Subject: Slanted bench rack for centrifuge tubes

Hello all,

Our laboratory customers pipette sitting down, from conical tubes that can't stand alone. They want a slanted rack for six 15 mL and four 50 mL tubes at once, with the mouths turned toward the user, 40 to 50 degrees from upright. We expect to sell 2,000 a year.

The tubes are fixed. The 15 mL has a 16.9 mm body, a 22 mm long cone and a 22 x 11 mm cap. It is 120 mm long with its cap and weighs 22 g full. The 50 mL has a 29.3 mm body, a 15 mm cone and a 35 x 13 mm cap. It is 115 mm long and weighs 62 g full. Tip shapes vary by make. Our labware standard asks for openings of 17.2 to 17.5 mm and 30.2 to 31 mm, with centres at least 24 and 36 mm apart.

Empty, the rack must fit within 180 mm long, 125 mm deep and 120 mm high, and weigh 300 g at most. At least 40 mm of each tube, cap included, must stand clear for gloved fingers. One hand should draw a tube out while the rack stays put. With any mix of full tubes it must not tip on a 10 degree slope. It must take a 100 N push from a hand, on the middle of its top or on any one tube.

It goes from a -80 °C freezer to boiling water and a 121 °C autoclave, and is wiped with 70% ethanol. Water must run off. Racks stand end to end, so the outer ends must be flat and smooth.

The maker is a sheet-metal shop. It can't buy dies or moulds for this number, and has one skilled person to put the racks together.

Regards

The designer's answer:

**Ten tubes in 180 mm**

Ten tubes in one row need about 6 × 24 + 4 × 36 = 288 mm, and I have 180. So there are two rows, one above the other on a slope. I put the 50 mL tubes in the lower row. That moves their 248 g further forward, but about 23 mm lower than in the upper row.

The small tubes stand at the standard's 24 mm pitch, which leaves 2 mm between 22 mm caps. The large ones need more than the minimum: 36 mm would leave 1 mm between 35 mm caps, so I take 37.5 mm and get 2.5 mm. The large row is then 3 × 37.5 + 30.5 = 143 mm over its openings, and it sets the length. With room for the ends, the rack comes to 160 mm.

I choose 45 degrees, the middle of the allowed range. Each tube then presses 0.71 of its weight on its tip and 0.71 sideways on whatever guides it.

**What holds a tube at a slant**

A solid aluminium block, 156 × 76 × 62 mm, would guide the tubes well. With all ten holes through it, it still weighs about 1.2 kg against a limit of 300 g. Thin plates, spaced apart, give the same guidance at the two places where it counts.

One plate with holes above a floor with seats would also work, but the seats would have to suit tips that vary by make. The body diameter is the size I can rely on. So each tube passes through two plates with holes in line, and its tip lands on a plain floor plate. Nothing grips it.

The plates are 31 mm apart. The underside of the middle plate is then 29 mm above the tip, clear of the 22 mm cone, so both plates guide the cylindrical body. At 34 mm the floor plate's front edge would reach below the bench; at 31 mm it clears it by 3.4 mm.

Holes of 17.4 and 30.5 mm sit inside the standard, and a 15 µm anodic film takes only about 0.02 mm off a bore. A 0.5 mm chamfer on the entry side leads the tube in. The play is 0.5 mm on a small tube and 1.2 mm on a large one. Over the 32.5 mm between the working rims, that allows 0.9 and 2.1 degrees of lean. An empty capped tube is top-heavy and can use all of it, so the range is 43 to 47 degrees.

**Gables for ends**

The end plates carry everything to the bench on their lower edges. The cross plates are 76 mm deep, which leaves 6.3 mm of metal behind the small holes and 6.75 mm in front of the large ones. They need a front slope of about 78 mm. A rear slope at the same angle follows the rear edges of the three plates, and the two slopes together span 110 mm. With 52 mm uprights below them, the outline is a gable 107 mm high. One outline serves both ends.

**Sheet and thickness**

Stainless steel would stand the baths, but it is three times as dense: the same rack in 1 mm sheet comes to about 370 g. Aluminium 5052-H32 bends to an inside radius of one thickness, welds and anodises.

For thickness I take the 100 N push on the middle of the upper plate. The weakest section is 13.5 mm from the middle, where a small and a large hole leave 30.2 mm of metal. If the ends only rest, the moment there is 50 × (77.85 − 13.5) = 3,220 N mm. On a 2 mm section of 20.1 mm³ that gives 160 MPa, right at the alloy's minimum yield. If the ends are held rigid, it drops to about 63 MPa. The welded ends lie between the two. In 1.5 mm sheet the first figure is about 285 MPa. With every plate in 2.5 mm sheet the rack weighs about 309 g, over the limit. As drawn, every plate is 2 mm.

**Joining without marking the ends**

Screws, rivets or tabs would show on the outer faces. Glue would have to survive -80 °C, boiling and the autoclave. I turn up an 8 mm flange at each end of every cross plate and weld it to the inner face of the end plate.

The flanges point toward the tube mouths. Turned down, those of the floor plate would reach 0.8 mm below the bench. On the upper plate their edges lie level with the front slope.

A flange flat against the end plate would trap bath water and anodising acid. So I bend it to 85 degrees and leave 0.15 mm at its edge, which opens to 0.5 mm at the bend. Liquid can be flushed through, though it won't all drain by itself, and the two gaps take up the brake's 0.3 mm error on the span.

There are twelve short TIG welds, one at each end of each flange, all reached from the open front or rear. Each runs 6 mm down the flange's end and 10 mm back under the bend, with a 2 mm throat. The wire is 5554, because 5356 isn't suited to service above 65 °C. At 2,000 racks a year, one person makes about nine a day, or some 110 short welds.

**Cutting, bending, then sizing**

All blanks are laser-cut, so no blanking dies are needed. The outermost large holes end 2.0 mm from the start of the bend, and bending would pull them out of round. The laser therefore cuts smaller pilot holes. After bending, all ten holes are sized and chamfered in one set-up on the mill. Both hole plates are the same piece, which keeps the pairs matched. The floor plate uses the same blank size and the same bends, without holes.

Nothing is bought in; the tubes are the customer's.

**Order of assembly**

The plain end plates locate nothing, so a jig must. Both ends stand on its base and are clamped to its cheeks. The three cross plates slide down its slots, and pins through two of the large holes line up the hole plates. All joints are tacked, then welded left and right in turn. The rack comes out up the slope. The welds are dressed, and the whole rack is anodised, dyed blue and sealed.

**Check against the brief**

- Capacity, openings and pitches: met. Ten places, 17.4 and 30.5 mm, at 24 and 37.5 mm.
- Size when empty: met, 160 × 110 × 107 mm against 180 × 125 × 120. Loaded, the lower caps reach about 30 mm in front of the foot.
- Mass: met. Two ends at 47 g, two hole plates at 43 g and a floor at 67 g make 247 g, against 300.
- Slant: met, 43 to 47 degrees with all play used, within 40 to 50.
- Finger room: met. 58 and 53 mm stand above the upper plate, and 52 and 47 mm above the flange edges, against 40.
- Tipping: met. With ten full tubes the centre of mass is about 13 mm forward of the middle and 61 mm up. The foot touches 52 mm forward, so it tips at atan(39/61), about 33 degrees, against 10. Other mixes are no worse.
- 100 N push: missed on every tube and square to the top, as a free-standing rack slides back, and on the upper tubes it also tips; the strength is to be tested. The upper plate has no margin if its ends hinge. Before release I must work out how stiffly the end plates hold it, or make both hole plates 2.5 mm thick, which gives about 102 MPa and a 269 g rack. A tube pushed onto the floor plate gives about 75 MPa. I estimate 50 MPa in the welds for a push in the middle, and more when it lands nearer one weld, against about 90 MPa as-welded yield; that worse case is still to be worked out. Standing free, the rack must be steadied with the other hand: a push along any tube, or square to the upper plate, drives it back with 71 N, which takes a friction coefficient of over 0.9 to hold, and one along an upper tube passes 33 mm behind the foot and tips it back. A foot that much longer would make the rack 143 mm deep, over the 125 allowed, so before release it needs a separate holder, not yet in the model, that is fixed to the bench, keeps the end plates from lifting and sliding, releases them for the freezer and the baths, and leaves the outer ends clear.
- One-handed removal: met along the tube's axis on a dry bench, where a full 50 mL tube needs about 0.65 N. With no other tube in the rack, the foot then needs a friction coefficient of 0.18 to stay put. A wet bench may not give that, and there the rack needs the holder too. Missed for a pull straight up, which wedges the tube between the hole plates and lifts the rack. Held down, the rack would stay but the tube would still jam, so before release I have to ask the buyer whether drawing it along its slant is enough.
- Heat, cold and ethanol: to be tested, with moves from the -80 °C freezer to 30 minutes of boiling, autoclave runs at 121 °C, wipes with 70% ethanol and a look at every joint. The dye may fade in the autoclave; if it does, the rack must be left undyed.
- Drainage: met on the plates, which all slope or stand upright. The seams are narrow and need rinsing through. There it is missed: the front welds close each seam's lowest corner, and such thin gaps hold water by capillarity. The seams must be widened and that corner left open before release.
- Flat outer ends: met as drawn, with nothing on the outer faces. Distortion and heat marks from the welding are to be tested.
- No dies or moulds: met, with standard tools in the press brake. Only the welding jig is made for this rack.
- One person for the assembly: to be tested, at nine racks a day.

Three other weak spots stay open until I have asked the buyer about them. A round hole takes no torque, so the other hand must hold the tube while its cap is turned. Neighbouring caps clear each other at rest, but can touch if two tubes are pushed together. Bleach and strong alkali attack the film, so they must be kept off.

design.py (build123d, millimetres) builds the pieces and their assembly, and ends with product, the parts list, where each made piece names the folder of its shop programs. Its other words: bodies: what moves as one, the first standing still; joins: how the copies of a body hold; joints: a tree, each at 0 in the pose drawn; loose: taken away before the rest moves; stops: copies that meet at the end of a range; order: each copy with the way it comes from, and how far; show: about six seconds of the product at work; comes_out: pulls right out; prop: only held or worked on; carries: the load of its use; yearly: how many are made in a year; spec: the ratings, loads, sizes and flows of such a product.

FILE: design.py
"""Inclined rack of anodised aluminium for six 15 mL and four 50 mL conical tubes."""
from math import cos, radians, sin, tan

from build123d import *


MATERIAL = "aluminium 5052-H32"
SHEET = 2

# End plates: gables that stand on their lower edges
LENGTH, DEPTH, HEIGHT = 160, 110, 107
SLOPE = 45
SHOULDER = HEIGHT - DEPTH / 2 * tan(radians(SLOPE))
CORNER_R, APEX_R = 3, 0.5

# Cross plates: three shallow channels, parallel to the front slope
GAP = 0.15  # open seam at each flange's edge; the two take up the brake's 0.3 on the span
SPAN = LENGTH - 2 * (SHEET + GAP)
WIDTH = 76
FLANGE = 8
BEND_R = SHEET
BEND_ANGLE = 85  # the seam flares to 0.5 at the bend: no faces lap, so baths and rinses run through
LEG = (FLANGE - SHEET - BEND_R * (1 - cos(radians(BEND_ANGLE)))) / sin(radians(BEND_ANGLE))  # the flange's flat
WEB = SPAN - 2 * ((BEND_R + SHEET) * sin(radians(BEND_ANGLE)) + LEG * cos(radians(BEND_ANGLE)))  # the flat between the bends
SETBACK = 0.5  # from the rear slope
TIER = 31  # from plate to plate

# Tube places; each row is measured from the plate's rear edge
SMALL_D, SMALL_PITCH, SMALL_COUNT, SMALL_ROW = 17.4, 24, 6, 15  # standard 15 mL tube hole, 17.2 to 17.5
LARGE_D, LARGE_PITCH, LARGE_COUNT, LARGE_ROW = 30.5, 37.5, 4, 54  # standard 50 mL tube hole, 30.2 to 31
LEAD_IN = 0.5
SMALL_HOLES = [(SMALL_ROW, (i - (SMALL_COUNT - 1) / 2) * SMALL_PITCH) for i in range(SMALL_COUNT)]
LARGE_HOLES = [(LARGE_ROW, (i - (LARGE_COUNT - 1) / 2) * LARGE_PITCH) for i in range(LARGE_COUNT)]

# The ware that it holds: standard conical centrifuge tubes; length is with the cap
TUBE_15 = dict(d=16.9, length=120, cone=22, tip=4, thread=19, cap_d=22, cap_h=11, ribs=24)
TUBE_50 = dict(d=29.3, length=115, cone=15, tip=6, thread=32, cap_d=35, cap_h=13, ribs=36)
FLUTE_R = 0.5
WARE_WALL, NECK, CAP_PITCH, CAP_TURNS = 1, 6, 3, 2


def make_end_plate():
    with BuildPart() as plate:
        with BuildSketch() as gable:
            Polygon((-DEPTH / 2, 0), (DEPTH / 2, 0), (DEPTH / 2, SHOULDER), (0, HEIGHT), (-DEPTH / 2, SHOULDER), align=None)
            fillet(gable.vertices().sort_by(Axis.Y)[:-1], CORNER_R)
            fillet(gable.vertices().sort_by(Axis.Y)[-1], APEX_R)
        extrude(amount=SHEET)
    return plate.part


def make_floor_plate():
    """A channel with both ends turned up. The tips of the tubes rest on it."""
    # Plain under the tips, with no seats or drain holes
    with BuildPart() as plate:
        with BuildSketch(Plane.YZ):
            with BuildLine():
                web = Line((0, 0), (WEB / 2, 0))
                bend = JernArc(web @ 1, web % 1, BEND_R + SHEET, BEND_ANGLE)
                PolarLine(bend @ 1, LEG, BEND_ANGLE)
                offset(amount=SHEET, side=Side.LEFT)
            make_face()
            mirror(about=Plane.YZ)
        extrude(amount=WIDTH)
    return plate.part


def make_hole_plate():
    """The same channel with ten holes. Two of them, in line, guide each tube."""
    channel = make_floor_plate()
    with BuildPart() as plate:
        add(channel)
        for d, holes in ((SMALL_D, SMALL_HOLES), (LARGE_D, LARGE_HOLES)):
            with Locations((0, 0, SHEET)), Locations(*holes):
                CounterSinkHole(d / 2, d / 2 + LEAD_IN, counter_sink_angle=90)
    return plate.part


def make_tube(size):
    """Bought ware. It stands on its tip, and the neck's thread is plain."""
    r, neck_r, tip_r = size["d"] / 2, size["thread"] / 2, size["tip"] / 2
    cone, rim = size["cone"], size["length"] - WARE_WALL
    with BuildPart() as tube:
        with BuildSketch(Plane.XZ):
            Polygon((0, 0), (tip_r, 0), (r, cone), (r, rim - NECK), (neck_r, rim - NECK), (neck_r, rim), (r - WARE_WALL, rim),
                    (r - WARE_WALL, cone), (tip_r - WARE_WALL, WARE_WALL), (0, WARE_WALL), align=None)
        revolve(axis=Axis.Z)
    return tube.part


def make_cap(size):
    """Bought ware. Its ceiling seals on the rim of the tube."""
    with BuildPart() as cap:
        with BuildSketch(Plane.XY.offset(size["length"] - size["cap_h"])):
            Circle(size["cap_d"] / 2)
            with PolarLocations(size["cap_d"] / 2, size["ribs"]):
                Circle(FLUTE_R, mode=Mode.SUBTRACT)
        extrude(amount=size["cap_h"])
        with BuildSketch(Plane.XY.offset(size["length"] - WARE_WALL)):
            Circle(size["thread"] / 2)
        extrude(amount=-size["cap_h"], mode=Mode.SUBTRACT)
    return cap.part


# Places. On the front slope, x runs down from the apex and z points out along the tubes.
FRONT = Pos(0, 0, HEIGHT) * Rot(Y=SLOPE)
UPPER, MIDDLE, FLOOR = (FRONT * Pos(SETBACK, 0, -FLANGE - i * TIER) for i in range(3))
OUT = [sin(radians(SLOPE)), 0, cos(radians(SLOPE))]
UP_SLOPE = [-cos(radians(SLOPE)), 0, sin(radians(SLOPE))]
# A tube leans on the lower rims of its holes, with its tip on the floor plate
SEAT_15 = FLOOR * Pos(*SMALL_HOLES[-1]) * Pos((SMALL_D - TUBE_15["d"]) / 2, 0, SHEET)
SEAT_50 = FLOOR * Pos(*LARGE_HOLES[-1]) * Pos((LARGE_D - TUBE_50["d"]) / 2, 0, SHEET)
STROKE = 2 * TIER + FLANGE  # until the tip is clear of the rack

if __name__ == "__main__":
    end_plate, hole_plate = make_end_plate(), make_hole_plate()
    assembly = Compound(children=[
        Location((0, SHEET - LENGTH / 2, 0), (90, 0, 0)) * end_plate,  # End plate-1
        Location((0, LENGTH / 2, 0), (90, 0, 0)) * end_plate,  # End plate-2
        UPPER * hole_plate,  # Hole plate-1
        MIDDLE * hole_plate,  # Hole plate-2
        FLOOR * make_floor_plate(),  # Floor plate-1
        SEAT_15 * make_tube(TUBE_15),  # Tube 15-1
        SEAT_15 * make_cap(TUBE_15),  # Cap 15-1
        SEAT_50 * make_tube(TUBE_50),  # Tube 50-1
        SEAT_50 * make_cap(TUBE_50),  # Cap 50-1
    ])

BLUE = "#1f66c8 anodised aluminium"
HAND, IN = 100, [-way for way in OUT]
FRICTION = 0.3  # PP on anodised aluminium
FINGER = 8
ENDS = ["End plate-1", "End plate-2"]
CROSS_PLATES = ["Floor plate-1", "Hole plate-2", "Hole plate-1"]
WARE = [(15, TUBE_15, SEAT_15), (50, TUBE_50, SEAT_50)]


def along(seat, height):
    """The point on a tube's axis at that height above its tip."""
    return list((seat * Pos(Z=height)).position)


def thread(size, male):
    rim = size["length"] - WARE_WALL
    return [{"male": male, "d": size["thread"], "pitch": CAP_PITCH, "from": [0, 0, rim], "to": [0, 0, rim - NECK]}]


def tube_acts(ml, size, seat, weight, centre, torque):
    """An empty capped tube: its weight in N, its centre of mass above the tip, and the cap's closing torque in N mm."""
    tube, cap, off = f"Tube {ml}-1", f"Cap {ml}-1", 360 * CAP_TURNS
    fingers = size["length"] - size["cap_h"] / 2
    # Its weight splits evenly along and across it. The rims bear a multiple of the part across: the tube overhangs
    # both plates until its cone leaves the middle one, then lies between the upper rim and the fingers, then comes free.
    part, middle, upper = weight * sin(radians(SLOPE)), TIER - size["cone"], 2 * TIER - size["cone"]
    rims = [*[(way, 1 + 2 * (centre + way - 2 * TIER) / TIER) for way in (0, middle)],
            *[(way, (fingers - centre) / (fingers + way - 2 * TIER)) for way in (middle + SHEET, upper)],
            (upper + SHEET, 0), (STROKE, 0)]
    pull = [[way, round(part * (FRICTION * load + 1), 3)] for way, load in rims]
    push = [[way, round(part * (FRICTION * load - 1), 3)] for way, load in reversed(rims)]
    grip = {"grip": cap, "at": along(seat, fingers)}
    slide = {"joint": f"tube {ml}.slide", "hold": ENDS[0], "by": [[tube, plate] for plate in CROSS_PLATES[1:]],
             "source": "worked", **grip}
    screw = {"joint": f"cap {ml}", "hold": tube, "by": [[cap, tube]], "source": "usual values for 15 and 50 mL caps", **grip}
    return [
        {"act": "tube into hole", "from": STROKE, "to": 0, "curve": push, **slide},
        {"act": "screw cap open", "from": 0, "to": off, "curve": [[0, torque / 2], [30, 20], [off, 10]], **screw},
        {"act": "screw cap close", "from": off, "to": 0, "curve": [[off, 10], [30, 20], [0, torque]], **screw},
        {"act": "tube from hole", "from": 0, "to": STROKE, "curve": pull, **slide},
    ]


product = {
    "name": "Inclined tube rack, 6 x 15 mL + 4 x 50 mL",
    "yearly": 2000,
    "pieces": {
        "End plate": {"folder": "end_plate", "material": MATERIAL, "finish": BLUE},
        "Hole plate": {"folder": "hole_plate", "material": MATERIAL, "finish": BLUE},
        "Floor plate": {"folder": "floor_plate", "material": MATERIAL, "finish": BLUE},
        **{f"Tube {ml}": {"bought": f"conical centrifuge tube {ml} mL", "material": "PP medical", "finish": "clear",
                          "prop": True, "threads": thread(size, True)} for ml, size, _ in WARE},
        **{f"Cap {ml}": {"bought": f"screw cap for a {ml} mL tube", "material": "PP medical", "finish": "#ee7420 plastic",
                         "prop": True, "threads": thread(size, False)} for ml, size, _ in WARE},
    },
    "bodies": {
        "rack": ENDS + CROSS_PLATES,
        **{f"tube {ml}": [f"Tube {ml}-1"] for ml, _, _ in WARE},
        **{f"cap {ml}": [f"Cap {ml}-1"] for ml, _, _ in WARE},
    },
    # All five plates are loaded into the jig at once, which sets the feet, the tiers and the line of the holes.
    # Twelve short TIG welds with 5554 wire, throat 2: one at each end of a flange, reached from the open front or rear.
    # Each runs 6 down the flange's end and 10 back under its bend, and bears about 50 MPa under a hand's 100 N.
    # The seam between them stays open, and the welds are dressed before anodising
    "joins": [[plate, end, "weld"] for plate in CROSS_PLATES for end in ENDS],
    "joints": [  # a tube slides and spins freely in its holes
        *[{"name": f"tube {ml}", "type": "turn-slide", "on": "rack", "moves": f"tube {ml}", "at": along(seat, 0), "axis": OUT,
           "range": [0, STROKE], "loose": True} for ml, _, seat in WARE],
        *[{"name": f"cap {ml}", "type": "screw", "on": f"tube {ml}", "moves": f"cap {ml}", "at": along(seat, size["length"]),
           "axis": OUT, "pitch": CAP_PITCH, "range": [0, 360 * CAP_TURNS], "comes_out": True} for ml, size, seat in WARE],
    ],
    "stops": [{"joint": f"tube {ml}.slide", "at": 0, "between": [f"Tube {ml}-1", "Floor plate-1"]} for ml, _, _ in WARE],
    "order": [
        {"put": ENDS},  # clamped to the cheeks of the welding jig
        {"put": CROSS_PLATES, "from": UP_SLOPE, "travel": WIDTH + FLANGE},  # down its three slots
        {"put": ["Tube 15-1", "Tube 50-1"], "from": OUT, "travel": STROKE},
        {"put": ["Cap 15-1", "Cap 50-1"], "from": OUT, "travel": 15},
    ],
    "show": [
        {"move": {"tube 15.slide": STROKE}, "seconds": 1},
        {"move": {"tube 15.slide": 0}, "seconds": 1},
        {"move": {"cap 50": 360 * CAP_TURNS}, "seconds": 1},
        {"move": {"cap 50": 0}, "seconds": 1},
        {"move": {"tube 50.slide": STROKE}, "seconds": 1},
        {"move": {"tube 50.slide": 0}, "seconds": 1},
    ],
    "carries": [{"on": CROSS_PLATES, "newtons": 5}],  # ten full tubes
    "spec": {
        "mates": [[plate, f"tube {ml} hole"] for plate in CROSS_PLATES[1:] for ml, _, _ in WARE],
        "wetted": ["Tube 15-1", "Cap 15-1", "Tube 50-1", "Cap 50-1"],
        "meets": ["water", "ethanol", "autoclave"],
        "range_c": [-80, 121],
        "grams": 250,  # the rack alone
        "loads": [  # a hand that pushes a tube home, or leans on the upper plate
            {"on": "Floor plate-1", "newtons": HAND, "way": IN, "at": list((FLOOR * Pos(*LARGE_HOLES[1], SHEET)).position)},
            {"on": "Hole plate-1", "newtons": HAND, "way": IN, "at": list((UPPER * Pos(WIDTH / 2, 0, SHEET)).position)},
        ],
        "acts": [
            *tube_acts(15, TUBE_15, SEAT_15, weight=0.065, centre=75, torque=300),
            *tube_acts(50, TUBE_50, SEAT_50, weight=0.12, centre=73, torque=500),
            # The rack with its two empty tubes, pinched above its centre of mass, at the upper plate's rear edge
            {"act": "lift", "mate": "bench", "grip": "Hole plate-1", "at": list((UPPER * Pos(FINGER / 2, 0, SHEET)).position),
             "by": ["weight"], "from": 0, "to": 50, "curve": [[0, 2.6], [50, 2.6]], "source": "worked"},
        ],
    },
}
